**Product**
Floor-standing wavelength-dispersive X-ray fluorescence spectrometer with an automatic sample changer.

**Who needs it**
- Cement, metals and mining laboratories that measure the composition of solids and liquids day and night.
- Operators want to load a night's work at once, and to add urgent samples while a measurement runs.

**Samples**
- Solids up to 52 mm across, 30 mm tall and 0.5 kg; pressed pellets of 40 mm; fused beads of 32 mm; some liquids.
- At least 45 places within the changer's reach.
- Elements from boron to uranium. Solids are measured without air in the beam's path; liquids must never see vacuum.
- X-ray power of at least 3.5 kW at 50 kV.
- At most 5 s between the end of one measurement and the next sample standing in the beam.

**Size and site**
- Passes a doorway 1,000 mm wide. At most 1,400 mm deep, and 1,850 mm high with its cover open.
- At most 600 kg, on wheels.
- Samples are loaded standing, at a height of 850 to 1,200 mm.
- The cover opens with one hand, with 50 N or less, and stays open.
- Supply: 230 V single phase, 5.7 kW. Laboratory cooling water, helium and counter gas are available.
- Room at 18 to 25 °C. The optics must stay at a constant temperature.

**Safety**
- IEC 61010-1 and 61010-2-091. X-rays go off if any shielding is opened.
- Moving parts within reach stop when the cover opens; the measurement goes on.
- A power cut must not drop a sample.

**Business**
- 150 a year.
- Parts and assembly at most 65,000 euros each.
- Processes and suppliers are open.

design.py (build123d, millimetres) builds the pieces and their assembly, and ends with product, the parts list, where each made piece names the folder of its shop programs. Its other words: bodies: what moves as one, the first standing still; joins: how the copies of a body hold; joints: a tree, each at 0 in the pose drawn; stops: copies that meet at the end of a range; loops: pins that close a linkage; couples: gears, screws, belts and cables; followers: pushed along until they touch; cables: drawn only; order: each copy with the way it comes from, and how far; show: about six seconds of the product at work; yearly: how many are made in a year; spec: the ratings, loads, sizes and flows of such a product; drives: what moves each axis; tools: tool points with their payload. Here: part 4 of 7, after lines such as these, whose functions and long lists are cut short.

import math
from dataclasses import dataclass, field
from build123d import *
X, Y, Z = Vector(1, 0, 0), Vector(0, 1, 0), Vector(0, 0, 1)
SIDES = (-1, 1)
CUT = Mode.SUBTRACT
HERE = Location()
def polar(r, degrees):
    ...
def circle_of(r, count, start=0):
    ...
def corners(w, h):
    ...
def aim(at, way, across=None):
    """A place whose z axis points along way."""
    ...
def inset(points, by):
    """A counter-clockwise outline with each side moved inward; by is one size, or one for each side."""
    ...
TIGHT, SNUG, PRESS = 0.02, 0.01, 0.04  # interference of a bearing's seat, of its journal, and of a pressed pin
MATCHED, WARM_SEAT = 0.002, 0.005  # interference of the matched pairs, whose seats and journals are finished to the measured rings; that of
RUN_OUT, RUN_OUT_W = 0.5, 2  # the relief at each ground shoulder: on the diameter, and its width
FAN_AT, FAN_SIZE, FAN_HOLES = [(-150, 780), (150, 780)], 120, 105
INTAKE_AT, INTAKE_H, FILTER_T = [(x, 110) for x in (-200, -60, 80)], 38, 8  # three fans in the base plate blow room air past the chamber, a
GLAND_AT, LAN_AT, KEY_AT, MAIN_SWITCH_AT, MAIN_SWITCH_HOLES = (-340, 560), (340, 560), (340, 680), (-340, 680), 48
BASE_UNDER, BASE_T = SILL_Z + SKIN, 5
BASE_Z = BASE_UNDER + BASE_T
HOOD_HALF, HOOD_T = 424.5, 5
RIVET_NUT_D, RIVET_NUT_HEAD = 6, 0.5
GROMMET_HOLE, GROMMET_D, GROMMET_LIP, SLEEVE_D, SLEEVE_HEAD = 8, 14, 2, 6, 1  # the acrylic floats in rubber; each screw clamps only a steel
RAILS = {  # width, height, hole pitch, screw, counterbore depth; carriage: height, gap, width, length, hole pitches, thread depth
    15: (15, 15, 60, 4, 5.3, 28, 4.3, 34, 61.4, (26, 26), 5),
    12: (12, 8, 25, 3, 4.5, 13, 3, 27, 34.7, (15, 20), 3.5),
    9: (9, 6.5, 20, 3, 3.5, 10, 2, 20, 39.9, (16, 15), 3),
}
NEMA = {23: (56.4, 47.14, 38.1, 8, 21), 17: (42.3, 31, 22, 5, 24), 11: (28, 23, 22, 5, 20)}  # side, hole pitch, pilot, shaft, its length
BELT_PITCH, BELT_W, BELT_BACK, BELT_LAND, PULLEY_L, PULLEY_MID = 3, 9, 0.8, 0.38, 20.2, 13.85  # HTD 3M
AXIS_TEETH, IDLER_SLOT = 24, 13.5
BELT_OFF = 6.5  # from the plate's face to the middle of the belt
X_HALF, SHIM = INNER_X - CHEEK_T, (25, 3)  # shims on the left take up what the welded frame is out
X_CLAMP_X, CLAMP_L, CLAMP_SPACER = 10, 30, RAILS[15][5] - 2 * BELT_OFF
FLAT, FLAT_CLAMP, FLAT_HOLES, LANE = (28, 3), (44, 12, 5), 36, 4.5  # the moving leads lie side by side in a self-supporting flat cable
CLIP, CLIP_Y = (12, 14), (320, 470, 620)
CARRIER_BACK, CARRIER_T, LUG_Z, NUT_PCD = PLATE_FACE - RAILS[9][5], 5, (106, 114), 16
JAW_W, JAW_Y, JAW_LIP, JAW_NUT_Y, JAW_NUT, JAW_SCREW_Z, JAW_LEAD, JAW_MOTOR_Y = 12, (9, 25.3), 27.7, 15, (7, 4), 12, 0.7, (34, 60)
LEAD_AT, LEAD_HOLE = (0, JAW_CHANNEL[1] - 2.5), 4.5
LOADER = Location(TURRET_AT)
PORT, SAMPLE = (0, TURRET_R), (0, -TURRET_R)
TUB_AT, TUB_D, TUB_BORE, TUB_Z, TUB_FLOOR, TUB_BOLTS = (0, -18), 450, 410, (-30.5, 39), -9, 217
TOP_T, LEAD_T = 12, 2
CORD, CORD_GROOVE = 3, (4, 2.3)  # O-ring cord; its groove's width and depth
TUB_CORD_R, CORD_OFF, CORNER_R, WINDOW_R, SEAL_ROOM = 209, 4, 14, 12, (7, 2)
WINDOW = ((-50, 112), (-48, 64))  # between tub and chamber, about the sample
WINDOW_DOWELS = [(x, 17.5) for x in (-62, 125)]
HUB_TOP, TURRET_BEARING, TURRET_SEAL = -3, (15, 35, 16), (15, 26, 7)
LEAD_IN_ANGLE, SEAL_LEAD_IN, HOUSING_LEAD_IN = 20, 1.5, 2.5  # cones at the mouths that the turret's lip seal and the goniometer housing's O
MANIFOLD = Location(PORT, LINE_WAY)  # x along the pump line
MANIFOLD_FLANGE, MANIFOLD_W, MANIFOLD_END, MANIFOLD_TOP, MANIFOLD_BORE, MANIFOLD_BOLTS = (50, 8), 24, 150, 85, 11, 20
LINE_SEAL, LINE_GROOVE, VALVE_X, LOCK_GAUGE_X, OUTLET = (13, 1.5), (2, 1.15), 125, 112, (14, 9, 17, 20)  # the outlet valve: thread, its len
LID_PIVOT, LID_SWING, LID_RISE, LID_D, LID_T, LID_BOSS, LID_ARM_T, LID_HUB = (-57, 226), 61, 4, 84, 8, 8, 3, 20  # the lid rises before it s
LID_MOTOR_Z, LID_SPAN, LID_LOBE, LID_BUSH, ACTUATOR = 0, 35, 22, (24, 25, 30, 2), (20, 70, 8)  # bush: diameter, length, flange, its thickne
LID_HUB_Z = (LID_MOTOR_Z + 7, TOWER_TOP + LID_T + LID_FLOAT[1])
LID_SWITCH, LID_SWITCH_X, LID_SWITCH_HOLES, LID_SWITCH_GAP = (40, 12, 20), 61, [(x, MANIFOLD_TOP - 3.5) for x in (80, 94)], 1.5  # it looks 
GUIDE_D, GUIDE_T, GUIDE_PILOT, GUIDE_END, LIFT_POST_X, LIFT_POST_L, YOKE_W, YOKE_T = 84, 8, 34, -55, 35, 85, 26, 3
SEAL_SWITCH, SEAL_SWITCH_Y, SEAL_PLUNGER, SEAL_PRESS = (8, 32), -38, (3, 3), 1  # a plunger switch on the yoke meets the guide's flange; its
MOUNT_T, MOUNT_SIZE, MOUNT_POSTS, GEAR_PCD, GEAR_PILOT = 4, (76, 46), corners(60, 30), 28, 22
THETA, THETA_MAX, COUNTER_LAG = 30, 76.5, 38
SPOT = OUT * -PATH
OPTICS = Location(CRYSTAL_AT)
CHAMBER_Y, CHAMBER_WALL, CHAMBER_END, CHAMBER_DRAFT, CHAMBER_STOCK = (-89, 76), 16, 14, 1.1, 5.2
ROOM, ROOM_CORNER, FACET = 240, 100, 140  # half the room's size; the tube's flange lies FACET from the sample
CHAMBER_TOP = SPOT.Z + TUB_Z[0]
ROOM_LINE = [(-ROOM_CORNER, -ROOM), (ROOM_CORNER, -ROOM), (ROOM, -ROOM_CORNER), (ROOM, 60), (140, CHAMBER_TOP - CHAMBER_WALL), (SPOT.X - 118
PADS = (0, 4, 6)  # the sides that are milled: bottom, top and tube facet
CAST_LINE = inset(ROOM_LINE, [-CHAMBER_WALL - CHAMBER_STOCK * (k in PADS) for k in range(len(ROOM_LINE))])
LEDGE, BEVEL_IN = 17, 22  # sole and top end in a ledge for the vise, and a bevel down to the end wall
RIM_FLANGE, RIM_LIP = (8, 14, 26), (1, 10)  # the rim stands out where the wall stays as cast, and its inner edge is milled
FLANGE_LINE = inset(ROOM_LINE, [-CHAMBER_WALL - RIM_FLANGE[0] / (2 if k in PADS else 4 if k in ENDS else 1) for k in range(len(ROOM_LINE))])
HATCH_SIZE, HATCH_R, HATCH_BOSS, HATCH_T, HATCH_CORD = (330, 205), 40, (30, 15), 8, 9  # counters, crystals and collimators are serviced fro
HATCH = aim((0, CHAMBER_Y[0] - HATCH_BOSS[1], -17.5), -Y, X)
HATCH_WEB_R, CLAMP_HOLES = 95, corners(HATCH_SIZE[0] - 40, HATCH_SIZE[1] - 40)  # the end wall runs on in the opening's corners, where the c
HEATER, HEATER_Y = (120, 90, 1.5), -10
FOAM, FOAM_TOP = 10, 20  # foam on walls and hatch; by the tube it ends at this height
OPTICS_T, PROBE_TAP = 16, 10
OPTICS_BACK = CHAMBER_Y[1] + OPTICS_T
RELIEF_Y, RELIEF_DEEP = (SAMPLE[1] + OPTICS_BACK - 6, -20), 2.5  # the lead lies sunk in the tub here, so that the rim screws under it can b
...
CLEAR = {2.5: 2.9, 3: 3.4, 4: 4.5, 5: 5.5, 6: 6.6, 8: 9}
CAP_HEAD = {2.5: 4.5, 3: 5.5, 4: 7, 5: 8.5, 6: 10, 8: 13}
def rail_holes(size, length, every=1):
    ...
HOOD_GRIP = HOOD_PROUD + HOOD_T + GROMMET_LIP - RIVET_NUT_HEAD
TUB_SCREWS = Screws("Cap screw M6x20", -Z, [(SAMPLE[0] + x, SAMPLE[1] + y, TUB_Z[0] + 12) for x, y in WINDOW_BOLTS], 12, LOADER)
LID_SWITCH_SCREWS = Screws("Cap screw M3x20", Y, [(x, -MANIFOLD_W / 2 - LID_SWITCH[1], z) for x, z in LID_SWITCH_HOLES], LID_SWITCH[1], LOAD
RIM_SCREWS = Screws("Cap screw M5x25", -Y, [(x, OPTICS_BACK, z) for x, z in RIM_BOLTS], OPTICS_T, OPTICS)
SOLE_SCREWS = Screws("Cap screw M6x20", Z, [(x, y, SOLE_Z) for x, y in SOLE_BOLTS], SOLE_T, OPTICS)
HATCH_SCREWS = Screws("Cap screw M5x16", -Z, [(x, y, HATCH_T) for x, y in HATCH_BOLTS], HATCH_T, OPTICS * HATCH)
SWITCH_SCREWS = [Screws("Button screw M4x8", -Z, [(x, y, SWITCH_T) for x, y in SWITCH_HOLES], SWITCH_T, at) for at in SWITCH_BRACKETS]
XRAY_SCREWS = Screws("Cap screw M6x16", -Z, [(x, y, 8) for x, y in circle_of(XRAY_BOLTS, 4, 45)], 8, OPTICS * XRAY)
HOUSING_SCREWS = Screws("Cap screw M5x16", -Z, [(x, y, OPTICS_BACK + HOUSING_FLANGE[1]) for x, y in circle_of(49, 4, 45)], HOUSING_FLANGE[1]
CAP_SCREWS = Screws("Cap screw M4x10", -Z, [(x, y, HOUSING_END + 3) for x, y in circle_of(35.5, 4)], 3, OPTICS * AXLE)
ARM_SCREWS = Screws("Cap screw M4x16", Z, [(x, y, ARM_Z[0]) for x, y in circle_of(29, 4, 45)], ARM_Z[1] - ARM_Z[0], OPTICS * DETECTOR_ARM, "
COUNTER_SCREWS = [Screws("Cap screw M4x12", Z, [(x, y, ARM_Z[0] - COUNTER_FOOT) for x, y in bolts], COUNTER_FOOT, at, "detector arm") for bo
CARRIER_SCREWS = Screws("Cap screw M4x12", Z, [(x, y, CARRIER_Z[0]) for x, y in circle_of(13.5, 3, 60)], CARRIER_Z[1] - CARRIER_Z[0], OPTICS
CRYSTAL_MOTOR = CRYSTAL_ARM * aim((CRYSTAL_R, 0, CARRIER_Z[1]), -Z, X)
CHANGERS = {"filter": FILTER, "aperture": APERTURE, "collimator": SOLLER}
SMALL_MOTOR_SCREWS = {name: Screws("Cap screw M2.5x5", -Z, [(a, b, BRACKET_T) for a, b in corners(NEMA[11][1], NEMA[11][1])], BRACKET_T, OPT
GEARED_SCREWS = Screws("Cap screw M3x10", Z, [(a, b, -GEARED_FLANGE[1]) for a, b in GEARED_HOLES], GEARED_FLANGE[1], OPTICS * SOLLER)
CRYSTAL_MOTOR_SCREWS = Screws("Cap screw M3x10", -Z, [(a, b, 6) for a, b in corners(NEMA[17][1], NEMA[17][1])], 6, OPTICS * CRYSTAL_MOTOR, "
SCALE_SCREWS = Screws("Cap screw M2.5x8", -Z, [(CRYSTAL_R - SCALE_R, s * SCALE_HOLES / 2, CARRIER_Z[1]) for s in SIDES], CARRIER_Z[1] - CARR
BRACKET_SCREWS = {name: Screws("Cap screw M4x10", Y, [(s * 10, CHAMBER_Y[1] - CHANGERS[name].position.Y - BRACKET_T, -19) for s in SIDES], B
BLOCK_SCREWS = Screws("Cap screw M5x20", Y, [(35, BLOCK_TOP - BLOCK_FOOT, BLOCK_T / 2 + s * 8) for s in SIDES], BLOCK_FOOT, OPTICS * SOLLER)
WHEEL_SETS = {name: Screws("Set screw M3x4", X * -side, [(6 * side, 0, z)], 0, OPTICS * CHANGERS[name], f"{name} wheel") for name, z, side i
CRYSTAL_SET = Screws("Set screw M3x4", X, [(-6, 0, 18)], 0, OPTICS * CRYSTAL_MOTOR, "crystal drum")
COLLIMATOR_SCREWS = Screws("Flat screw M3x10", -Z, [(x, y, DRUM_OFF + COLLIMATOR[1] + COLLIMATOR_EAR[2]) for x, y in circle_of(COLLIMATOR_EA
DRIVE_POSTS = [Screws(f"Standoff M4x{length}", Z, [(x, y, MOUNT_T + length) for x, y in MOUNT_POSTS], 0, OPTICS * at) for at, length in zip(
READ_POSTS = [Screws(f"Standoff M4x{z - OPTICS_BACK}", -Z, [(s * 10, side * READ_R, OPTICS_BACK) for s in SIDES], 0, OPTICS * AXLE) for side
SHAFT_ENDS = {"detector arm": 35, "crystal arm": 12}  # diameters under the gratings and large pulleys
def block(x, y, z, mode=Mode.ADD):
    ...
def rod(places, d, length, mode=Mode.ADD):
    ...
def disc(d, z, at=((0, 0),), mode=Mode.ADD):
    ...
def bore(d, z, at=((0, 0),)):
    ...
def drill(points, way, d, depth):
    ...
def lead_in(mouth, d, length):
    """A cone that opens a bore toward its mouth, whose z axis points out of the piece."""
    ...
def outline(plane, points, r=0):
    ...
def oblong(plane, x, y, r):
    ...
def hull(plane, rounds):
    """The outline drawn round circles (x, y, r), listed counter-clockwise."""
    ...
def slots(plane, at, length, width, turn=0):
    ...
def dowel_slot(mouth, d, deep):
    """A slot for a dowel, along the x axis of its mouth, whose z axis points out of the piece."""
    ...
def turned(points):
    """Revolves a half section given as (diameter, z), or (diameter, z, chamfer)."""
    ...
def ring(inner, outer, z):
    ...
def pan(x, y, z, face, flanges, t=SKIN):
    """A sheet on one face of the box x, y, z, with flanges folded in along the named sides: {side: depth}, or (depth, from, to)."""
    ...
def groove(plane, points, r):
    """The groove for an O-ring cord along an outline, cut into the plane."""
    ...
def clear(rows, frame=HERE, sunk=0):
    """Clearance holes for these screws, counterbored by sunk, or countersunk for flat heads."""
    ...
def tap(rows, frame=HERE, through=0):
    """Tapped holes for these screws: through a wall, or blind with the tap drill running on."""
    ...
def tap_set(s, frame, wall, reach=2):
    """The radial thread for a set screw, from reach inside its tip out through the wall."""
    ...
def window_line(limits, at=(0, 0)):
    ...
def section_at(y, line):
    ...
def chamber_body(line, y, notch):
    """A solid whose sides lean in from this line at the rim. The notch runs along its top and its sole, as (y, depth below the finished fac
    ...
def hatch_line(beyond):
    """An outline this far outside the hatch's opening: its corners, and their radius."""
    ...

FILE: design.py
def chamber_outside(rim, stock=0):
    """The casting's outside; stock lies on the face of the hatch."""
    (front, back), (wide, high) = CHAMBER_Y, HATCH_BOSS
    with BuildPart() as outside:
        add(chamber_body(CAST_LINE, (front, rim), [(front + LEDGE, -10), (front + LEDGE, CHAMBER_WALL), (front, CHAMBER_WALL + LEDGE), (front, -10)]))
        extrude(outline(Plane(HATCH).offset(-high), *hatch_line(wide)), high + stock, taper=2)
        fillet([edge for wire in outside.faces().filter_by(Axis.Y).sort_by(Axis.Y)[1].inner_wires() for edge in wire.edges()], 3)
        extrude(outline(Plane(HATCH).offset(-high), *hatch_line(-0.5)), high + CHAMBER_STOCK + 1, taper=-2, mode=CUT)
        extrude(outline(Plane(HATCH).offset(-high - CHAMBER_END), hatch_line(-2)[0], HATCH_WEB_R), CHAMBER_END + 1, taper=-2, mode=CUT)
        loft([section_at(back - RIM_FLANGE[2], inset(FLANGE_LINE, RIM_FLANGE[0] + 1)), section_at(back - RIM_FLANGE[1], FLANGE_LINE), section_at(rim, FLANGE_LINE)], ruled=True)
    return outside.part


def chamber_room(rim, stock=0):
    """The room inside the casting; stock lies on the inner edge of the rim."""
    end, lip = CHAMBER_Y[0] + CHAMBER_END, CHAMBER_Y[1] - RIM_LIP[1]
    with BuildPart() as room:
        add(chamber_body(ROOM_LINE, (end, lip), [(end + BEVEL_IN, CHAMBER_WALL), (end - 1, CHAMBER_WALL + BEVEL_IN + 1), (end - 1, CHAMBER_WALL)]))
        extrude(outline(Plane.XZ.offset(-lip), inset(ROOM_LINE, RIM_LIP[0] + stock), CORNER_R - stock), rim - lip, dir=Y)
    return room.part


def make_chamber():
    with BuildPart() as chamber:
        add(chamber_outside(CHAMBER_Y[1]))
        add(chamber_room(CHAMBER_Y[1] + 1), mode=CUT)
        split(bisect_by=Plane.XY.offset(CHAMBER_TOP), keep=Keep.BOTTOM)
        split(bisect_by=Plane.XY.offset(SOLE_Z + SOLE_T), keep=Keep.TOP)
        with Locations(XRAY * Pos(-12, 0, 0)):
            Box(144, 200, 20, align=(Align.CENTER, Align.CENTER, Align.MIN), mode=CUT)
        extrude(outline(Plane.XY.offset(CHAMBER_TOP), window_line(WINDOW, (SPOT.X, 0)), WINDOW_R), -CHAMBER_WALL - 4, mode=CUT)
        drill([ROOF_NOTCH_AT], -Z, ROOF_NOTCH, CHAMBER_WALL + 4)
        rod([XRAY * Pos(0, 0, -CHAMBER_WALL - 4)], XRAY_PILOT + 0.1, CHAMBER_WALL + 4, CUT)
        drill([(x, CHAMBER_Y[1], z) for x, z in RIM_DOWELS[:1]], -Y, RIM_DOWEL[0], RIM_DOWEL[2] + 2)
        dowel_slot(RIM_SLOT, RIM_DOWEL[0], RIM_DOWEL[2] + 2)
        rod([HATCH * Pos(*at, -HATCH_BOSS[1] - CHAMBER_END) for at in CLAMP_HOLES], CLEAR[6], CHAMBER_END, CUT)
        drill([(SPOT.X + x, y, CHAMBER_TOP) for x, y in WINDOW_DOWELS], -Z, RIM_DOWEL[0], RIM_DOWEL[2] + 2)
        tap([RIM_SCREWS, SOLE_SCREWS, TUB_SCREWS, XRAY_SCREWS, HATCH_SCREWS, *SWITCH_SCREWS], OPTICS)
    return chamber.part


def make_hatch_cover():
    with BuildPart() as cover:
        extrude(outline(Plane.XY, *hatch_line(HATCH_BOSS[0])), HATCH_T)
        groove(Plane(origin=(0, 0, 0), x_dir=X, z_dir=-Z), *hatch_line(HATCH_CORD))
        clear(HATCH_SCREWS, OPTICS * HATCH)
    return cover.part


def make_switch_bracket():
    wide, foot, high = SWITCH_BRACKET
    with BuildPart() as bracket:
        pan((-wide / 2, wide / 2), (-foot, 0), (0, high), "-z", {"+y": high}, SWITCH_T)
        drill([(0, 0, SWITCH_UP)], -Y, GUARD[0] + 0.3, SWITCH_T)
        bore(CLEAR[4], (0, SWITCH_T), SWITCH_HOLES)
    return bracket.part


def make_sole_plate():
    with BuildPart() as plate:
        extrude(hull(Plane.XY.offset(SOLE_Z), [(*LEVEL_AT[0], 30), (*LEVEL_AT[1], 30), (110, 60, 30), (*LEVEL_AT[2], 30)]), SOLE_T)
        bore(LEVEL_HOLE, (SOLE_Z, SOLE_Z + SOLE_T), LEVEL_AT)
        clear(SOLE_SCREWS, OPTICS)
    return plate.part


def make_optics_plate():
    face = Plane.XZ.offset(-CHAMBER_Y[1])
    with BuildPart() as plate:
        extrude(outline(face, inset(ROOM_LINE, [0.4 - CHAMBER_WALL - 3 * (k not in PADS) for k in range(len(ROOM_LINE))]), CORNER_R), -OPTICS_T)
        groove(face, inset(ROOM_LINE, -CORD_OFF), CORNER_R)
        for places, d in (([(0, 0)], HOUSING_D + 0.05), ([*FEEDTHROUGH_AT, PUMP_PORT_AT], 24), ([GAUGE_AT], 16), ([OUTLET_AT], OUTLET[0]), (BIAS_PORT_AT + GAS_UNION_AT, 12), ([VENT_AT], 5), (RIM_DOWELS, RIM_DOWEL[0] - TIGHT)):  # M24 x 1.5, M16 x 1.5, M14 x 1.5, M12 x 1, M5
            drill([(x, CHAMBER_Y[1], z) for x, z in places], Y, d, OPTICS_T)
        lead_in(aim((0, OPTICS_BACK, 0), Y), HOUSING_D + 0.05, HOUSING_LEAD_IN)
        drill([(PROBE_AT[0], OPTICS_BACK, PROBE_AT[1])], -Y, 8, PROBE_TAP)  # M8 for the temperature probe
        drill([(PROBE_AT[0], OPTICS_BACK, PROBE_AT[1])], -Y, 8 - THREAD[8], PROBE_TAP + 2 * THREAD[8])
        drill([(SOLLER * Pos(BLOCK_DOWELS[0])).position], Y, BLOCK_DOWEL[0], BLOCK_DOWEL[1] / 2 + 2)
        dowel_slot(BLOCK_SLOT, BLOCK_DOWEL[0], BLOCK_DOWEL[1] / 2 + 2)
        clear(RIM_SCREWS, OPTICS)
        tap([HOUSING_SCREWS, *BRACKET_SCREWS.values(), BLOCK_SCREWS, *DRIVE_POSTS, *READ_POSTS], OPTICS)
    return plate.part


def ground_seat(d, mouth, shoulder, chamfer_, stock):
    """The half section of a matched pair's seat, from its mouth to its shoulder."""
    seat = d - MATCHED - 2 * stock
    return [(seat, mouth, chamfer_ + stock), (seat, shoulder + RUN_OUT_W), (d + RUN_OUT, shoulder + RUN_OUT_W), (d + RUN_OUT, shoulder)]


def ground_journal(d, shoulder, end, stock):
    """The half section of a matched pair's journal, from its shoulder to its end."""
    journal = d + MATCHED + 2 * stock
    return [(d - RUN_OUT, shoulder), (d - RUN_OUT, shoulder + RUN_OUT_W), (journal, shoulder + RUN_OUT_W), (journal, end)]


def make_goniometer_housing(stock=0):
    """Stock lies in the bearings' seat."""
    front, (flange_d, flange_t), seal = CHAMBER_Y[1], HOUSING_FLANGE, HOUSING_D - 4
    with BuildPart() as housing:
        turned([(50, front), (HOUSING_D, front, 1), (HOUSING_D, front + 6), (seal, front + 6), (seal, front + 9.4), (HOUSING_D, front + 9.4), (HOUSING_D, OPTICS_BACK), (flange_d, OPTICS_BACK), (flange_d, OPTICS_BACK + flange_t, 0.5), (HOUSING_D - 1, OPTICS_BACK + flange_t), (HOUSING_D - 1, HOUSING_END, 0.5), *ground_seat(OUTER_BEARING[1], HOUSING_END, OUTER_AT, 0.6, stock), (OUTER_SEAL[1], OUTER_AT, 0.6), (OUTER_SEAL[1], front + 3), (50, front + 3)])
        clear(HOUSING_SCREWS, OPTICS * AXLE)
        tap(CAP_SCREWS, OPTICS * AXLE)
    return housing.part


def make_bearing_cap():
    with BuildPart() as cap:
        disc(HOUSING_D + 2, (0, 3))
        bore(OUTER_BEARING[1] - 6, (0, 3))
        clear(CAP_SCREWS, OPTICS * AXLE * Pos(0, 0, HOUSING_END))
    return cap.part


def make_detector_shaft(stock=0):
    """Stock lies on its journal and in the seat of the crystal shaft's bearings."""
    d, face, end, step = OUTER_BEARING[0], ARM_Z[1], SHAFT_ENDS["detector arm"], GRATING_AT[0] - 0.5
    with BuildPart() as shaft:  # M40 x 1.5 for the lock nut
        turned([(20, face - 5), (ARM_PILOT, face - 5, 0.6), (ARM_PILOT, face), (70, face, 0.5), (70, face + 6, 0.5), (OUTER_SEAL[0], face + 6), (OUTER_SEAL[0], OUTER_AT, 0.8), *ground_journal(d, OUTER_AT, HOUSING_END - 3.5, stock), (d - 2.4, HOUSING_END - 3.5), (d - 2.4, HOUSING_END - 0.5), (d, HOUSING_END - 0.5), (d, step, 1), (end - 0.03, step), (end - 0.03, HOLLOW_MOUTH, 0.6), *ground_seat(INNER_BEARING[1], HOLLOW_MOUTH, INNER_AT, 0.3, stock), (INNER_SEAL[1], INNER_AT), (INNER_SEAL[1], INNER_AT - 8), (20, INNER_AT - 8)])
        bore(SNAP_GROOVE[0], (HOLLOW_END, HOLLOW_END + SNAP_GROOVE[1]))
        tap(ARM_SCREWS, OPTICS * DETECTOR_ARM, 6)
    return shaft.part


def spacer_tube(inner, outer, stock):
    """Stock lies on both ends."""
    with BuildPart() as spacer:
        turned([(inner, -stock), (outer, -stock, 0.3 + stock), (outer, SPACER_L + stock, 0.3 + stock), (inner, SPACER_L + stock)])
    return spacer.part


def make_bearing_spacer(stock=0):
    return spacer_tube(24, INNER_BEARING[1] - 0.1, stock)


def make_inner_spacer(stock=0):
    return spacer_tube(INNER_BEARING[0] + 0.25, 19, stock)


def make_crystal_shaft(stock=0):
    """Stock lies on its journal."""
    d, face, end, step = INNER_BEARING[0], CARRIER_Z[1], SHAFT_ENDS["crystal arm"] - 0.02, GRATING_AT[1] - 0.5
    with BuildPart() as shaft:  # M15 x 1 for the lock nut
        turned([(0, face - 5), (CARRIER_PILOT, face - 5, 0.5), (CARRIER_PILOT, face), (36, face, 0.5), (36, face + 8, 0.5), (INNER_SEAL[0], face + 8), (INNER_SEAL[0], INNER_AT, 0.4), *ground_journal(d, INNER_AT, HOLLOW_END - 2.5, stock), (d - 1.6, HOLLOW_END - 2.5), (d - 1.6, HOLLOW_END - 0.5), (d, HOLLOW_END - 0.5), (d, step, 0.6), (end, step), (end, SHAFT_END, 0.6), (0, SHAFT_END)])
        tap(CARRIER_SCREWS, OPTICS * CRYSTAL_ARM, 8)
    return shaft.part


def make_detector_arm():
    plane = Plane.XY.offset(ARM_Z[0])
    with BuildPart() as arm:
        extrude(hull(plane, [(0, 0, 38), (*polar(SCINT_DOWELS[1][0] + 4, -COUNTER_LAG), 14), (FLOW_DOWELS[1][0] + 2, 0, 14)]), ARM_Z[1] - ARM_Z[0])
        extrude(hull(plane, [(*polar(68, -COUNTER_LAG / 2), 14), (*polar(140, -COUNTER_LAG / 2), 15)]), ARM_Z[1] - ARM_Z[0], mode=CUT)
        bore(ARM_PILOT + 0.1, ARM_Z)
        bore(COUNTER_DOWEL[0], ARM_Z, ARM_DOWELS)
        clear(ARM_SCREWS, OPTICS * DETECTOR_ARM)
        tap(COUNTER_SCREWS, OPTICS * DETECTOR_ARM, ARM_Z[1] - ARM_Z[0])
    return arm.part


def make_crystal_carrier():
    with BuildPart() as carrier:
        extrude(hull(Plane.XY.offset(CARRIER_Z[0]), [(0, 0, 20), (CRYSTAL_R, 0, 28)]), CARRIER_Z[1] - CARRIER_Z[0])
        bore(CARRIER_PILOT + 0.1, CARRIER_Z)
        bore(NEMA[17][2] + 0.1, CARRIER_Z, [(CRYSTAL_R, 0)])
        bore(4, CARRIER_Z, [(CRYSTAL_R - DETENT_R, 0)])  # M4 for the plunger
        bore(LEAD_HOLE, CARRIER_Z, [(CRYSTAL_R - SCALE_R, 0)])  # for the read head's lead
        clear([CARRIER_SCREWS, CRYSTAL_MOTOR_SCREWS, SCALE_SCREWS], OPTICS * CRYSTAL_ARM)
    return carrier.part


def make_crystal_drum():
    back, front = CARRIER_Z[1] - CRYSTAL_DRUM_Z[1], CARRIER_Z[1] - CRYSTAL_DRUM_Z[0]
    with BuildPart() as drum:
        with BuildSketch(Plane.XY.offset(back)):
            RegularPolygon(CRYSTAL_R - CRYSTAL[2], CRYSTALS, major_radius=False)
        extrude(amount=front - back)
        bore(DRUM_BORE, (back + DRUM_WEB, front))
        disc(WHEEL_HUB[0], (back, back + DRUM_HUB))
        bore(NEMA[17][3], (back, front))
        bore(DETENT_D, (back, back + 1.5), circle_of(DETENT_R, CRYSTALS, 180))
        tap_set(CRYSTAL_SET, OPTICS * CRYSTAL_MOTOR, 6, 0)
        drill([(-CRYSTAL_R, 0, CRYSTAL_SET.at[0][2])], X, 4.5, 12)  # for the key
    return drum.part


def make_filter_wheel():  # its hub points away from the sample, out of the beam
    shaft, face = NEMA[11][3], FILTER_OFF + WHEEL_T
    with BuildPart() as wheel:
        turned([(shaft, BRACKET_T), (WHEEL_HUB[0], BRACKET_T, 0.4), (WHEEL_HUB[0], FILTER_OFF), (FILTER_D, FILTER_OFF), (FILTER_D, face), (shaft, face)])
        bore(FILTER_HOLE, (FILTER_OFF, face), circle_of(FILTER_R, FILTERS, 180))
        bore(FILTER_INDEX_HOLE, (FILTER_OFF, face), [FILTER_INDEX])
        tap_set(WHEEL_SETS["filter"], OPTICS * FILTER, 6, 0)
    return wheel.part


def make_aperture_wheel():  # its flat is its index mark
    shaft, rim, back = NEMA[11][3], 2 * APERTURE_R + max(APERTURES) + 5, WHEEL_OFF + WHEEL_T
    with BuildPart() as wheel:
        turned([(shaft, WHEEL_OFF), (rim, WHEEL_OFF), (rim, back), (WHEEL_HUB[0], back), (WHEEL_HUB[0], back + WHEEL_HUB[1], 0.4), (shaft, back + WHEEL_HUB[1])])
        for k, d in enumerate(APERTURES):
            bore(d, (WHEEL_OFF, back), [polar(APERTURE_R, -90 - k * APERTURE_PITCH)])
        block((APERTURE_FLAT, rim), (-rim, rim), (WHEEL_OFF, back), CUT)
        tap_set(WHEEL_SETS["aperture"], OPTICS * APERTURE, 6, 0)
    return wheel.part


def make_collimator_drum():
    end, shaft, d, seat, (hollow, deep) = DRUM_OFF + COLLIMATOR[1], NEMA[11][3], INNER_BEARING[0], DRUM_BEARING_Z, DRUM_HOLLOW
    with BuildPart() as drum:  # M15 x 1 for the lock nut
        turned([(shaft, 3), (d - 2, 3, 0.4), (d - 2, seat - 6), (d, seat - 6, 0.6), (d, seat + 0.5), (d - 1.6, seat + 0.5), (d - 1.6, seat + 2.5), (d + MATCHED, seat + 2.5), (d + MATCHED, BLOCK_T), (19, BLOCK_T), (19, DRUM_OFF), (DRUM_D, DRUM_OFF, 0.5), (DRUM_D, end, 0.5), (hollow, end), (hollow, end - deep), (0, end - deep), (0, 22), (shaft, 22)])
        bore(COLLIMATOR[0], (DRUM_OFF, end), circle_of(COLLIMATOR_R, len(BLADE_GAPS)))
        bore(INDEX_HOLE, (DRUM_OFF, DRUM_OFF + 4), [polar(INDEX_Y["collimator"], 45)])
        tap_set(WHEEL_SETS["collimator"], OPTICS * SOLLER, 6, 0)
        tap(COLLIMATOR_SCREWS, OPTICS * SOLLER)
    return drum.part


def changer_bracket(name, edge, sensor, sensor_at, ear=0):
    at = CHANGERS[name]
    with BuildPart() as bracket:
        pan((-edge, BRACKET_HALF), (-17, CHAMBER_Y[1] - at.position.Y), (BRACKET_T - BRACKET_FOOT, BRACKET_T), "+z", {"+y": BRACKET_FOOT}, BRACKET_T)
        if ear:
            extrude(hull(Plane.XY, [(0, 0, ear / 2), (*sensor_at, ear / 2)]), BRACKET_T)
        bore(NEMA[11][2] + 0.2, (0, BRACKET_T))
        bore(sensor, (0, BRACKET_T), [sensor_at])
        clear([SMALL_MOTOR_SCREWS[name], BRACKET_SCREWS[name]], OPTICS * at)
    return bracket.part


def make_filter_bracket():
    return changer_bracket("filter", FILTER_EDGE, 8, FILTER_INDEX, FILTER_EAR)  # M8 x 1 for the home sensor


def make_aperture_bracket():
    return changer_bracket("aperture", BRACKET_HALF, 5, (0, INDEX_Y["aperture"]))  # M5 x 0.5 for the index sensor


def block_line():
    (back, toe), half, top, end = BLOCK_LEG, BLOCK_HALF, BLOCK_TOP, BLOCK_LOBE[0]
    return outline(Plane.XY, [(-half, end), (half, end), (half, top - BLOCK_FOOT), (toe, top - BLOCK_FOOT), (toe, top), (back, top), (back, top - 24), (-half, top - 40)], 5.5)


def make_collimator_bracket():
    through = (0, BLOCK_T)
    with BuildPart() as bracket:
        extrude(block_line(), BLOCK_T)
        block((-BLOCK_HALF, BLOCK_HALF), BLOCK_LOBE[:2], (0, BLOCK_T - BLOCK_LOBE[2]), CUT)
        bore(NEMA[11][2] + 0.05, through)
        bore(INNER_BEARING[1] - 2, (3, BLOCK_T))
        bore(INNER_BEARING[1] - WARM_SEAT, (DRUM_BEARING_Z, BLOCK_T))
        bore(COLLIMATOR[0], through, [(0, COLLIMATOR_R)])  # the beam's window
        bore(5, through, [(0, INDEX_Y["collimator"])])  # M5 x 0.5 for the index sensor
        drill([(0, 0, WHEEL_SETS["collimator"].at[0][2])], X, 4.5, BLOCK_HALF)  # for the key
        drill(BLOCK_DOWELS, -Y, BLOCK_DOWEL[0], BLOCK_DOWEL[1] / 2 + 2)
        clear(BLOCK_SCREWS, OPTICS * SOLLER)
        tap(GEARED_SCREWS, OPTICS * SOLLER)
    return bracket.part


# ---------------------------------------------------------------- bought parts
def hexagon(across, z, mode=Mode.ADD):
    with BuildSketch(Plane.XY.offset(z[0])) as section:
        RegularPolygon(across / 2, 6, major_radius=False)
    extrude(section.sketch, z[1] - z[0], mode=mode)

def make_fastener(row):
    d, length = row.d, row.length
    with BuildPart() as screw:
        if row.kind == "Standoff":
            if d == 5:
                disc(10, (0, length))
            else:
                hexagon(CAP_HEAD[d], (0, length))
            disc(d, (-row.shank, 0))
            bore(d, (length - 2 * d - 1, length))
            return screw.part
        tip, top = [(0, -length), (d, -length, 0.1 * d)], 0
        if row.kind == "Cap screw":
            top = d
            turned(tip + [(d, 0), (CAP_HEAD[d], 0), (CAP_HEAD[d], top, 0.1 * d), (0, top)])
        elif row.kind == "Button screw":
            top, r = 0.55 * d, min(0.95 * d, 5.25)
            with BuildSketch(Plane.XZ):
                with BuildLine():
                    Polyline((0.4 * d, top), (0, top), (0, -length), (0.4 * d, -length), (d / 2, 0.1 * d - length), (d / 2, 0), (r, 0), (r, 0.08 * d))
                    RadiusArc((r, 0.08 * d), (0.4 * d, top), -1.1 * d)
                make_face()
            revolve(axis=Axis.Z)
        elif row.kind == "Flat screw":
            turned(tip + [(d, -0.62 * d), (2.24 * d, 0), (0, 0)])
        else:
            turned(tip + [(d, 0), (0, 0)])
        hexagon((0.78 if row.kind == "Cap screw" else 0.55) * d, (top - 0.4 * d, top), CUT)
    return screw.part


def make_nut(d, across, high, crown=0):
    with BuildPart() as nut:
        hexagon(across, (0, high))
        if crown:  # it holds a nylon insert
            turned([(0, high), (0.94 * across, high), (0.8 * across, high + crown), (0, high + crown)])
        bore(d, (0, high + crown))
    return nut.part


def make_lock_nut(d, outer, face, high):
    """DIN 981; its cone bears at z = 0."""
    with BuildPart() as nut:
        turned([(d, 0), (face, 0), (outer, (outer - face) / 2 * math.tan(math.radians(30))), (outer, high, 0.5), (d, high)])
        with PolarLocations(outer / 2, 4):
            Box(4, 4, 3 * high, mode=CUT)
    return nut.part


def make_pin(d, length):
    with BuildPart() as pin:
        turned([(0, 0), (d, 0, min(0.1 * d, 0.06 * length)), (d, length, min(0.1 * d, 0.06 * length)), (0, length)])
    return pin.part


def make_pull_dowel():
    with BuildPart() as pin:
        add(make_pin(*RIM_DOWEL[:2]))
        bore(4, (RIM_DOWEL[1] - 6, RIM_DOWEL[1]))
    return pin.part


def make_stud(d, length):
    with BuildPart() as stud:
        turned([(0, -length), (d, -length, 0.1 * d), (d, 0, 0.1 * d), (0, 0)])
    return stud.part


def make_snap_ring():
    (wide, thick, gap), d = SNAP_RING, SNAP_GROOVE[0]
    with BuildPart() as snap:
        ring(d - 2 * wide, d, (0, thick))
        block((0, d), (-gap / 2, gap / 2), (0, thick), CUT)
    return snap.part


def make_washer(inner, outer, high):
    with BuildPart() as washer:
        ring(inner, outer, (0, high))
    return washer.part


def make_o_ring(inner, cord):
    with BuildPart() as seal:
        Torus((inner + cord) / 2, cord / 2)
    return seal.part


def make_cord(points, r=CORNER_R):
    path = outline(Plane.XY, points, r).wire()
    with BuildPart() as cord:
        with BuildSketch(Plane(path @ 0, z_dir=path % 0)):
            Circle(CORD / 2)
        sweep(path=path)
    return cord.part


def make_lip_seal(d, outer, wide):
    with BuildPart() as seal:
        turned([(d + 1.5, 0), (outer, 0, 0.4), (outer, wide), (outer - 2.4, wide), (outer - 2.4, 1.5), (d + 3.5, 1.5), (d + 3.5, wide - 1), (d + 1, wide - 1), (d, wide - 2)])
    return seal.part


def make_inner_ring(d, outer, wide):
    with BuildPart() as race:
        turned([(d, 0, 0.3), (d + 0.3 * (outer - d), 0), (d + 0.3 * (outer - d), wide), (d, wide, 0.3)])
    return race.part


def make_outer_ring(d, outer, wide):
    shield, face = d + 0.3 * (outer - d) + 0.1, d + 0.68 * (outer - d)
    with BuildPart() as race:
        turned([(shield, 0.5), (face, 0.5), (face, 0), (outer, 0, 0.3), (outer, wide, 0.3), (face, wide), (face, wide - 0.5), (shield, wide - 0.5)])
    return race.part


def rail_section(size, play=0.0):
    w, h = RAILS[size][0] / 2 + play, RAILS[size][1]
    half = [(w, -play), (w, 0.45 * h), (w - h / 8, 0.58 * h), (w - h / 8, 0.68 * h), (w, 0.8 * h), (w, h + play)]
    return outline(Plane.YZ, half + [(-y, z) for y, z in half[::-1]])


def make_rail(size, length):
    high, d = RAILS[size][1], RAILS[size][3]
    with BuildPart() as rail:
        extrude(rail_section(size), length / 2, both=True)
        with Locations(*[(x, 0, high) for x in rail_holes(size, length)]):
            CounterBoreHole((d + 0.5) / 2, (CAP_HEAD[d] + 0.5) / 2, RAILS[size][4])
    return rail.part


def make_carriage(size):
    d, _, high, gap, wide, long, pitches, deep = RAILS[size][3:]
    with BuildPart() as carriage:
        block((-0.32 * long, 0.32 * long), (-wide / 2, wide / 2), (gap, high))
        block((-long / 2, long / 2), (0.4 - wide / 2, wide / 2 - 0.4), (gap, high - 0.5))
        extrude(rail_section(size, 0.05), long, both=True, mode=CUT)
        bore(d, (high - deep, high), corners(*pitches))
    return carriage.part


def make_stepper(size, length, shaft=0):
    side, pitch, pilot, shaft = *NEMA[size][:3], shaft or NEMA[size][3]
    with BuildPart() as motor:
        with BuildSketch() as section:
            Rectangle(side, side)
            chamfer(section.vertices(), 0.075 * side)
        extrude(amount=-length)
        disc(pilot, (0, 1.6 if size == 23 else 2))
        bore(shaft + 0.1, (-8.1, 2))
        if size == 23:
            bore(5.1, (-5, 0), corners(pitch, pitch))
            bore(9.6, (-length, -5), corners(pitch, pitch))
        else:
            bore(3 if size == 17 else 2.5, (-4.5 if size == 17 else -2.5, 0), corners(pitch, pitch))
        block((-7, 7), (-side / 2, 5 - side / 2), (2 - length, 7 - length), CUT)  # socket for the lead's keyed plug
    return motor.part


def make_geared_stepper():
    (wide, thick), side = GEARED_FLANGE, NEMA[11][0]
    with BuildPart() as motor:
        add(make_stepper(11, GEARED_L))
        block((-wide / 2, wide / 2), (-side / 2, side / 2), (-thick, 0))
        bore(NEMA[11][3] + 0.1, (-thick, 0))
        bore(CLEAR[3], (-thick, 0), GEARED_HOLES)
    return motor.part


def make_shaft(d, length, flat=0, deep=0.5):
    with BuildPart() as shaft:
        turned([(0, -8), (d, -8), (d, length, 0.4), (0, length)])
        if flat:
            block((d / 2 - deep, d), (-d, d), (length - flat, length), CUT)
    return shaft.part


def make_lead_nut():
    with BuildPart() as nut:
        turned([(8.1, -10), (10.2, -10), (10.2, 0), (22, 0), (22, 3.5), (10.2, 3.5), (10.2, 5), (8.1, 5)])
        bore(3.5, (0, 3.5), circle_of(NUT_PCD / 2, 4))
    return nut.part


def make_gear_motor():
    with BuildPart() as motor:
        turned([(8.1, 2.5), (GEAR_PILOT, 2.5), (GEAR_PILOT, 0), (36, 0, 0.5), (36, -39.5), (35.8, -39.5), (35.8, -96.5), (32, -96.5), (32, -110.5, 1), (0, -110.5), (0, -8.1), (8.1, -8.1)])
        bore(3, (-7, 0), circle_of(GEAR_PCD / 2, 4, 45))
        block((-7, 7), (-2.5, 2.5), (-110.5, -105), CUT)  # socket for the lead's keyed plug
    return motor.part


def make_spinner_motor():
    with BuildPart() as motor:
        turned([(4.1, 1.5), (7, 1.5), (7, 0), (20, 0, 0.3), (20, -35, 0.8), (0, -35), (0, -8.1), (4.1, -8.1)])
        bore(2.5, (-3.5, 0), [(s * 7.5, 0) for s in SIDES])
    return motor.part


def make_gripper_motor():
    with BuildPart() as motor:
        block((-5, 5), (-6, 6), (-9, 0))
        disc(12, (JAW_MOTOR_Y[0] - JAW_MOTOR_Y[1], -9))
        for s in SIDES:
            block((s * 5, s * 7), (-6, 6), (-30, 0), CUT)
        bore(4.1, (-8.1, 0))
    return motor.part


def make_jaw_nut():
    side, long = JAW_NUT
    with BuildPart() as nut:
        Box(side, side, long)
        bore(4.1, (-long, long))
    return nut.part


def pitch_radius(teeth):
    return teeth * BELT_PITCH / (2 * math.pi)


def toothed_rim(teeth, flange_d, z):
    r = pitch_radius(teeth) - BELT_LAND
    with BuildSketch(Plane.XY.offset(z[0])) as section:
        Circle(r)
        with PolarLocations(r - 0.3, teeth):
            Circle(0.95, mode=CUT)
    extrude(section.sketch, z[1] - z[0])
    disc(flange_d, (z[0], z[0] + 1.2))
    disc(flange_d, (z[1] - 1.2, z[1]))


def make_pulley(teeth, flange_d, hub, shaft, way=X):
    with BuildPart() as pulley:
        toothed_rim(teeth, flange_d, (7.5, PULLEY_L))
        disc(hub, (0, 7.5))
        bore(shaft, (0, PULLEY_L))
        drill([(0, 0, 3.75)], way, 4, hub)
    return pulley.part


def make_idler():
    with BuildPart() as wheel:
        toothed_rim(AXIS_TEETH, 26, (0.5, 2 * BELT_OFF - 0.5))
        bore(12.1, (0, 2 * BELT_OFF))
    return wheel.part


def make_idler_stud():
    with BuildPart() as stud:
        turned([(5, 0), (12, 0), (12, 2 * BELT_OFF - 0.4), (0, 2 * BELT_OFF - 0.4), (0, 11.5), (5, 11.5)])
    return stud.part


def make_belt(centres, first, second):
    with BuildPart() as belt:
        for off, mode in ((BELT_BACK, Mode.ADD), (-BELT_LAND, CUT)):
            extrude(hull(Plane.XY, [(0, 0, pitch_radius(first) + off), (centres, 0, pitch_radius(second) + off)]), BELT_W / 2, both=True, mode=mode)
    return belt.part


def make_belt_clamp():
    deep = 2 * BELT_OFF - 0.5
    with BuildPart() as clamp:
        block((-CLAMP_L / 2, CLAMP_L / 2), (-13, 3.5), (0, deep))
        block((-CLAMP_L, CLAMP_L), (-BELT_BACK - 0.02, BELT_LAND + 0.02), (1.8, deep), CUT)
        bore(3, (0, 8), [(s * 9, -8) for s in SIDES])
    return clamp.part


def make_sensor(d, length):
    with BuildPart() as sensor:
        turned([(0, 0), (d, 0, 0.3), (d, 3 - length), (d - 1.5, 3 - length), (d - 1.5, -length), (0, -length)])
    return sensor.part


def make_cable_clamp():
    wide, long, high = FLAT_CLAMP
    with BuildPart() as clamp:
        extrude(oblong(Plane.XY, (-wide / 2, wide / 2), (-long / 2, long / 2), 2), high)
        block((-FLAT[0] / 2, FLAT[0] / 2), (-long, long), (0, FLAT[1]), CUT)
        bore(CLEAR[3], (0, high), [(s * FLAT_HOLES / 2, 0) for s in SIDES])
    return clamp.part


def make_cable_clip():
    side, high = CLIP
    with BuildPart() as clip:
        extrude(oblong(Plane.XZ, (-side / 2, side / 2), (-high, 0), 1), side / 2, both=True)
        drill([(0, -side / 2, -high / 2)], Y, 8.5, side)
    return clip.part


def make_frame_shim():
    side, thick = SHIM
    with BuildPart() as shim:
        extrude(oblong(Plane.YZ, (-side / 2, side / 2), (-side / 2, side / 2), 2), thick)
        extrude(slots(Plane.YZ, [(0, -side / 2)], side + CLEAR[4], CLEAR[4], 90), thick, mode=CUT)
    return shim.part


def make_grating(shaft):
    with BuildPart() as grating:
        turned([(shaft, 0), (shaft + 14, 0), (shaft + 14, 4), (100, 4), (100, 6), (shaft + 14, 6), (shaft + 14, 8), (shaft, 8)])
        drill([(0, 0, 2)], Y, 3, shaft / 2 + 8)
    return grating.part


def make_read_head():
    with BuildPart() as head:
        extrude(oblong(Plane.XY, (-16, 16), (43 - READ_R, 7), 2), 10)
        block((-20, 20), (-30, 51 - READ_R), (3.5, 6.5), CUT)
        bore(CLEAR[4], (0, 10), [(s * 10, 0) for s in SIDES])
    return head.part


def make_crystal():
    with BuildPart() as crystal:
        Box(CRYSTAL[2], CRYSTAL[0], CRYSTAL[1])
    return crystal.part


def make_scale_head():
    long, wide, high = SCALE_HEAD
    with BuildPart() as head:
        extrude(oblong(Plane.XY, (-long / 2, long / 2), (-wide / 2, wide / 2), 1), -high)
        bore(2.5, (-high, 0), [(0, s * SCALE_HOLES / 2) for s in SIDES])
    return head.part


def soller_slots(at, gap, mouth, length):
    """The gaps in a stack of blades: the rays run along z, the blades along x, and the stack along y."""
    with Locations(at), GridLocations(1, gap + BLADE, 1, int((mouth[1] + BLADE) / (gap + BLADE))):
        Box(mouth[0], gap, length, align=(Align.CENTER, Align.CENTER, Align.MIN), mode=CUT)


def make_collimator(name):
    """x points away from the drum's axis: in the beam, the blades lie along the goniometer's axis. The countersunk screw in the ear clocks them."""
    (d, length), (r, turn, thick) = COLLIMATOR, COLLIMATOR_EAR
    ear = Vector(*polar(r, turn)) - (COLLIMATOR_R, 0)
    with BuildPart() as stack:
        disc(d - 0.02, (0, length))
        extrude(hull(Plane.XY.offset(length), [(0, 0, d / 2 + 0.5), (ear.X, ear.Y, 5)]), thick)
        clear(COLLIMATOR_SCREWS, OPTICS * SOLLER * Pos(COLLIMATOR_R, 0, DRUM_OFF))
        soller_slots(HERE, BLADE_GAPS[name], (COLLIMATOR_MOUTH, COLLIMATOR_MOUTH), length + thick)
    return stack.part


def counter_foot(dowels, bolts):
    """A hole and a slot for the arm's dowels, and a lug to one side for the screws."""
    (x0, y), (x1, _) = bolts
    foot = (ARM_Z[0] - COUNTER_FOOT, ARM_Z[0])
    block((x0 - 6, x1 + 6), (0, y + math.copysign(6, y)), foot)
    bore(CLEAR[4], foot, bolts)
    deep = COUNTER_DOWEL[1] / 2 + 2
    bore(COUNTER_DOWEL[0] + 0.02, (ARM_Z[0] - deep, ARM_Z[0]), dowels[:1])
    dowel_slot(Pos(*dowels[1], ARM_Z[0]), COUNTER_DOWEL[0], deep)


def make_flow_counter():
    with BuildPart() as counter:
        block((140, 190), (-17, 17), (-20, 20))
        block((130, 140), (-12, 12), (-14, 14))
        soller_slots(aim((130, 0, 0), X, Z), 0.5, (22, 18), 32)
        block((141, 183), (-7, 7), (20, ARM_Z[0]))
        counter_foot(FLOW_DOWELS, FLOW_BOLTS)
    return counter.part


def make_scintillation_counter():
    with BuildPart() as counter:
        rod([aim((132, 0, 0), X)], 40, 94)
        soller_slots(aim((132, 0, 0), X, Z), 0.25, (22, 16), 36)
        block((143, 207), (-7, 7), (15, ARM_Z[0]))
        counter_foot(SCINT_DOWELS, SCINT_BOLTS)
    return counter.part


def make_xray_tube():
    (tip, head), (neck, long), window = XRAY_TIP, XRAY_NECK, -XRAY_NOSE
    with BuildPart() as tube:
        turned([(0, window), (tip, window), (neck, window + head), (neck, window + head + long), (56, -35), (56, -CHAMBER_WALL), (XRAY_PILOT, -CHAMBER_WALL, 1), (XRAY_PILOT, 0), (70, 0), (70, 2), (76.6, 2), (76.6, 0), (116, 0), (116, 8), (XRAY_D, 8), (XRAY_D, 270, 3), (60, 270), (60, 300, 2), (0, 300)])
        bore(CLEAR[6], (0, 8), circle_of(XRAY_BOLTS, 4, 45))
        rod([aim((0, 40, z), Y) for z in (215, 245)], 12, 22)  # water nipples
    return tube.part


def make_tube_band():  # the bolt through its ears is left out
    (wide, thick), ears = XRAY_BAND, 3
    along = (-wide / 2, wide / 2)
    with BuildPart() as band:
        disc(XRAY_D + 2 * thick, along)
        block((0, XRAY_D / 2 + 10), (-ears / 2 - thick, ears / 2 + thick), along)
        bore(XRAY_D, along)
        block((0, XRAY_D), (-ears / 2, ears / 2), along, CUT)
        drill([(XRAY_D / 2 + 6, -ears, 0)], Y, CLEAR[4], 2 * ears)
    return band.part


def make_heater():
    long, wide, thick = HEATER
    with BuildPart() as mat:
        extrude(oblong(Plane.XY, (-long / 2, long / 2), (-wide / 2, wide / 2), 4), thick)
        block((-12, 12), (-8, 8), (thick, thick + 6))  # thermostat and thermal fuse
    return mat.part


def make_chamber_jacket():
    """Foam sheet on the walls; it is open at top, sole, tube and hatch, and for the hatch's switch and the heaters' leads."""
    front, rear, switch = CHAMBER_Y[0], CHAMBER_Y[1] - RIM_FLANGE[2], (OPTICS.inverse() * SWITCH_BRACKETS[0]).position
    y, (long, wide, thick) = (front - 2 * FOAM, CHAMBER_Y[1]), HEATER
    with BuildPart() as jacket:
        loft([section_at(level, inset(CAST_LINE, -FOAM)) for level in (front - FOAM, rear)], ruled=True)
        loft([section_at(level, CAST_LINE) for level in (front, CHAMBER_Y[1])], ruled=True, mode=CUT)
        split(bisect_by=Plane.XY.offset(CHAMBER_TOP - 2 * LEAD_T), keep=Keep.BOTTOM)
        split(bisect_by=Plane.XY.offset(SOLE_Z + 2 * SOLE_T), keep=Keep.TOP)
        block((-2 * ROOM, 10 - ROOM), y, (FOAM_TOP, CHAMBER_TOP), CUT)
        extrude(outline(Plane(HATCH), *hatch_line(HATCH_BOSS[0] + 4)), -HATCH_BOSS[1] - 1, mode=CUT)
        block((switch.X - SWITCH_BRACKET[0] / 2 - 2, switch.X + SWITCH_BRACKET[0] / 2 + 2), y, (switch.Z - GUARD[1] / 2, 0), CUT)
        with Locations(*[OPTICS.inverse() * at for at in HEATERS]):
            block((-long / 2 - 1, long / 2 + 1), (-wide / 2 - 1, wide), (-1, thick), CUT)
            block((-13, 13), (-9, wide), (-1, 2 * FOAM), CUT)
    return jacket.part


def make_hatch_mat():
    with BuildPart() as mat:
        extrude(outline(Plane.XY.offset(HATCH_T), *hatch_line(0)), FOAM)
    return mat.part


def make_damper():
    d, high = DAMPER
    with BuildPart() as damper:
        turned([(0, -8), (5, -8, 0.5), (5, 0), (d, 0), (d, high), (5, high), (5, high - 6), (0, high - 6)])
    return damper.part


def make_buffer(d, high, stud=4):
    with BuildPart() as buffer:
        turned([(0, -10), (stud, -10, 0.4), (stud, 0), (d, 0), (d, high, 1), (0, high)])
    return buffer.part


def make_dome_nut():
    with BuildPart() as nut:
        hexagon(10, (0, 5))
        disc(9.5, (5, 12))
        fillet(nut.faces().sort_by(Axis.Z)[-1].edges(), 4.5)
        bore(6, (0, 8))
    return nut.part


def make_lead_jacket():
    """Lead sheet round the tub and under it, dressed against the chamber; elsewhere iron and steel stop the rays."""
    under = (TUB_Z[0] - LEAD_T, TUB_Z[0])
    with BuildPart() as jacket:
        disc(TUB_D + 2 * LEAD_T, (under[0], TUB_Z[1]), [TUB_AT])
        bore(TUB_D, TUB_Z, [TUB_AT])
        with BuildSketch(Plane.XY.offset(TUB_Z[0])):
            add(oblong(Plane.XY, (-TUB_D, TUB_D), RELIEF_Y, 0))
            with Locations(TUB_AT):
                Circle(TUB_D / 2, mode=Mode.INTERSECT)
        extrude(amount=RELIEF_DEEP)
        block((-TUB_D, TUB_D), (RELIEF_Y[0] + LEAD_T, RELIEF_Y[1] - LEAD_T), (under[0], under[0] + RELIEF_DEEP), CUT)
        block((FLANGE_LINE[5][0] - SPOT.X - 0.5, TUB_D), (SAMPLE[1] + CHAMBER_Y[0] + LEDGE - 0.5, SAMPLE[1] + OPTICS_BACK + 0.5), under, CUT)
        bore(GUIDE_D + 1, under, [PORT])
        bore(10, under, MOUNT_POSTS)
        bore(TURRET_SEAL[1] + 2, under)
    return jacket.part


def make_lid_bush():
    d, long, flange_d, flange_t = LID_BUSH
    with BuildPart() as bush:
        turned([(LID_HUB, flange_t - long, 0.4), (d, flange_t - long, 0.4), (d, 0), (flange_d, 0), (flange_d, flange_t), (LID_HUB, flange_t, 0.4)])
    return bush.part


def make_lid_actuator():
    d, long, rod_d = ACTUATOR
    with BuildPart() as case:
        turned([(rod_d + 0.1, 6), (12, 6, 0.5), (12, 0), (d, 0, 0.5), (d, -long, 1), (0, -long), (0, -26), (rod_d + 0.1, -26)])
        block((-5, 5), (-2.5, 2.5), (-long, 5 - long), CUT)  # socket for the lead's keyed plug
    return case.part


def make_actuator_rod():
    end = TUB_Z[1] - LID_MOTOR_Z
    with BuildPart() as ram:
        turned([(0, -16), (ACTUATOR[2], -16), (ACTUATOR[2], end, 0.3), (4, end), (4, end - 10), (0, end - 10)])
    return ram.part


def make_lid_switch():
    (long, wide, high), face = LID_SWITCH, LID_HUB_Z[1] - LID_SWITCH_GAP
    with BuildPart() as switch:
        block((LID_SWITCH_X, LID_SWITCH_X + long), (-MANIFOLD_W / 2 - wide, -MANIFOLD_W / 2), (face - high, face - 0.5))
        disc(wide - 2, (face - 1, face), [(LID_SWITCH_X + wide / 2, -(MANIFOLD_W + wide) / 2)])
        clear(LID_SWITCH_SCREWS, LOADER * MANIFOLD)
    return switch.part


def make_seal_switch():
    with BuildPart() as switch:
        add(make_sensor(*SEAL_SWITCH))
        bore(SEAL_PLUNGER[0] + 0.1, (-9, 0))
    return switch.part


def make_lock_valve():
    with BuildPart() as valve:
        turned([(12, -6), (16, -6, 0.5), (16, 0), (22, 0), (22, 10), (40, 10, 2), (40, 60, 2), (20, 60), (20, 70), (30, 72), (30, 75), (12, 75)])  # KF16
        hexagon(22, (0, 10))
        bore(12, (0, 10))
    return valve.part


def make_plunger():
    with BuildPart() as body:
        turned([(0, -9), (4, -9, 0.3), (4, 0, 0.3), (DETENT_BALL + 0.1, 0), (DETENT_BALL + 0.1, -5.5), (0, -5.5)])
        block((-2, 2), (-0.3, 0.3), (-9, -8.3), CUT)
    return body.part


def make_plunger_ball():
    with BuildPart() as ball:
        Sphere(DETENT_BALL / 2)
    return ball.part


def make_rivet_nut():
    with BuildPart() as nut:
        turned([(4.7, RIVET_NUT_HEAD), (6.9, RIVET_NUT_HEAD), (6.9, 0), (RIVET_NUT_D, 0), (RIVET_NUT_D, -10, 0.4), (4, -10), (4, -5.5), (4.7, -5.5)])
    return nut.part


def make_hood_grommet():
    inner = -HOOD_T - GROMMET_LIP
    with BuildPart() as grommet:
        turned([(SLEEVE_D, GROMMET_LIP), (GROMMET_D, GROMMET_LIP, 0.5), (GROMMET_D, 0), (GROMMET_HOLE, 0), (GROMMET_HOLE, -HOOD_T), (GROMMET_D, -HOOD_T), (GROMMET_D, inner, 0.5), (7.2, inner), (SLEEVE_D, inner + 1.5)])
    return grommet.part


def make_grommet_sleeve():
    with BuildPart() as sleeve:
        turned([(4.3, -HOOD_GRIP), (SLEEVE_D - 0.1, -HOOD_GRIP), (SLEEVE_D - 0.1, -SLEEVE_HEAD), (GROMMET_D, -SLEEVE_HEAD), (GROMMET_D, 0, 0.3), (4.3, 0)])
    return sleeve.part


def make_weld_stud():
    with BuildPart() as stud:
        turned([(0, 0), (6.5, 0), (6.5, 1), (5, 1), (5, 12, 0.5), (0, 12)])
    return stud.part


def make_ring_terminal():
    with BuildPart() as terminal_:
        disc(9.5, (0, 1))
        block((0, 10), (-2.5, 2.5), (0, 1))
        rod([aim((8.3, 0, 2.8), X)], 6.7, 13.5)
        bore(5.3, (0, 1))
    return terminal_.part


def make_grommet(inner, hole, t, lip):
    """A flanged sleeve in a wall from z = 0 to -t."""
    with BuildPart() as grommet:
        disc(hole, (-t, 0))
        disc(hole + 2.5 * lip, (0, lip))
        bore(inner, (-t, lip))
    return grommet.part


def make_edge_trim(length, width, t):
    with BuildPart() as trim:
        extrude(slots(Plane.XY, [(0, 0)], length, width), -t)
        for z in (0, -t - 1.5):
            extrude(slots(Plane.XY.offset(z), [(0, 0)], length + 8, width + 8), 1.5)
        extrude(slots(Plane.XY, [(0, 0)], length - 3, width - 3), 2 * t + 3, both=True, mode=CUT)
    return trim.part


def make_main_switch():
    with BuildPart() as switch:
        extrude(oblong(Plane.XY, (-29, 29), (-29, 29), 3), -47.6)
        bore(4, (-12, 0), corners(MAIN_SWITCH_HOLES, MAIN_SWITCH_HOLES))
        bore(6.2, (-15, 0))
    return switch.part


def make_main_switch_knob():
    with BuildPart() as front:
        extrude(oblong(Plane.XY, (-32, 32), (-32, 32), 4), 6)
        disc(38, (6, 14))
        extrude(slots(Plane.XY.offset(14), [(0, 0)], 44, 10, 90), 18)
        disc(6, (-14, 0))
        bore(CLEAR[4], (0, 6), corners(MAIN_SWITCH_HOLES, MAIN_SWITCH_HOLES))
    return front.part


def make_fitting(thread, deep, body, long, passage=0):
    """A part that screws into a wall at z = 0: port, gauge, feedthrough, nipple, gland or socket."""
    with BuildPart() as fitting:
        turned([(passage, -deep), (thread, -deep, 0.5), (thread, 0), (body, 0), (body, long, 0.06 * body), (passage, long)])
        hexagon(body + 2, (0, long / 4))
        if passage:
            bore(passage, (0, long))
    return fitting.part


def make_castor():
    with BuildPart() as castor:
        turned([(0, 0), (46, 0, 2), (46, 10), (24, 10), (24, 22), (56, 22), (56, 34), (66, 34), (66, BASE_UNDER - 10), (50, BASE_UNDER - 4), (50, BASE_UNDER), (12, BASE_UNDER), (12, BASE_Z + 14, 1), (0, BASE_Z + 14)])
        rod([aim((-12, 44, 28), X)], 50, 24)
    return castor.part


def make_fan(deep=25):
    with BuildPart() as fan:
        extrude(oblong(Plane.XY, (-FAN_SIZE / 2, FAN_SIZE / 2), (-FAN_SIZE / 2, FAN_SIZE / 2), 6), deep)
        bore(FAN_SIZE - 5, (0, deep))
        disc(44, (0, deep - 2))
        for turn in (0, 90):
            with Locations(Location((0, 0, 1.5), (0, 0, turn))):
                Box(FAN_SIZE - 2, 5, 3)
        with Locations((0, 0, deep / 2 + 1.5)), PolarLocations(37, 7):
            Box(36, 24, 1.2, rotation=(38, 0, 0))
        bore(4, (0, deep), corners(FAN_HOLES, FAN_HOLES))
    return fan.part


def make_intake_fan():
    with BuildPart() as fan:
        add(make_fan(INTAKE_H))
        for d in range(56, FAN_SIZE - 10, 15):  # finger guard
            ring(d, d + 3, (0, 2))
    return fan.part


def make_fan_filter():  # the mat in it is left out
    with BuildPart() as holder:
        extrude(oblong(Plane.XY, (-FAN_SIZE / 2, FAN_SIZE / 2), (-FAN_SIZE / 2, FAN_SIZE / 2), 6), FILTER_T)
        bore(FAN_SIZE - 5, (0, FILTER_T))
        with Locations((0, 0, 1)), GridLocations(1, 10, 1, 10):
            Box(FAN_SIZE - 2, 2, 2)
        bore(CLEAR[4], (0, FILTER_T), corners(FAN_HOLES, FAN_HOLES))
    return holder.part


def make_stop_button():
    with BuildPart() as button:
        turned([(0, -40), (21, -40), (21, -14), (22, -14), (22, 2), (29, 2), (29, 13), (36, 13), (36, 24), (0, 24)])
        fillet(button.faces().sort_by(Axis.Z)[-1].edges(), 5)
    return button.part
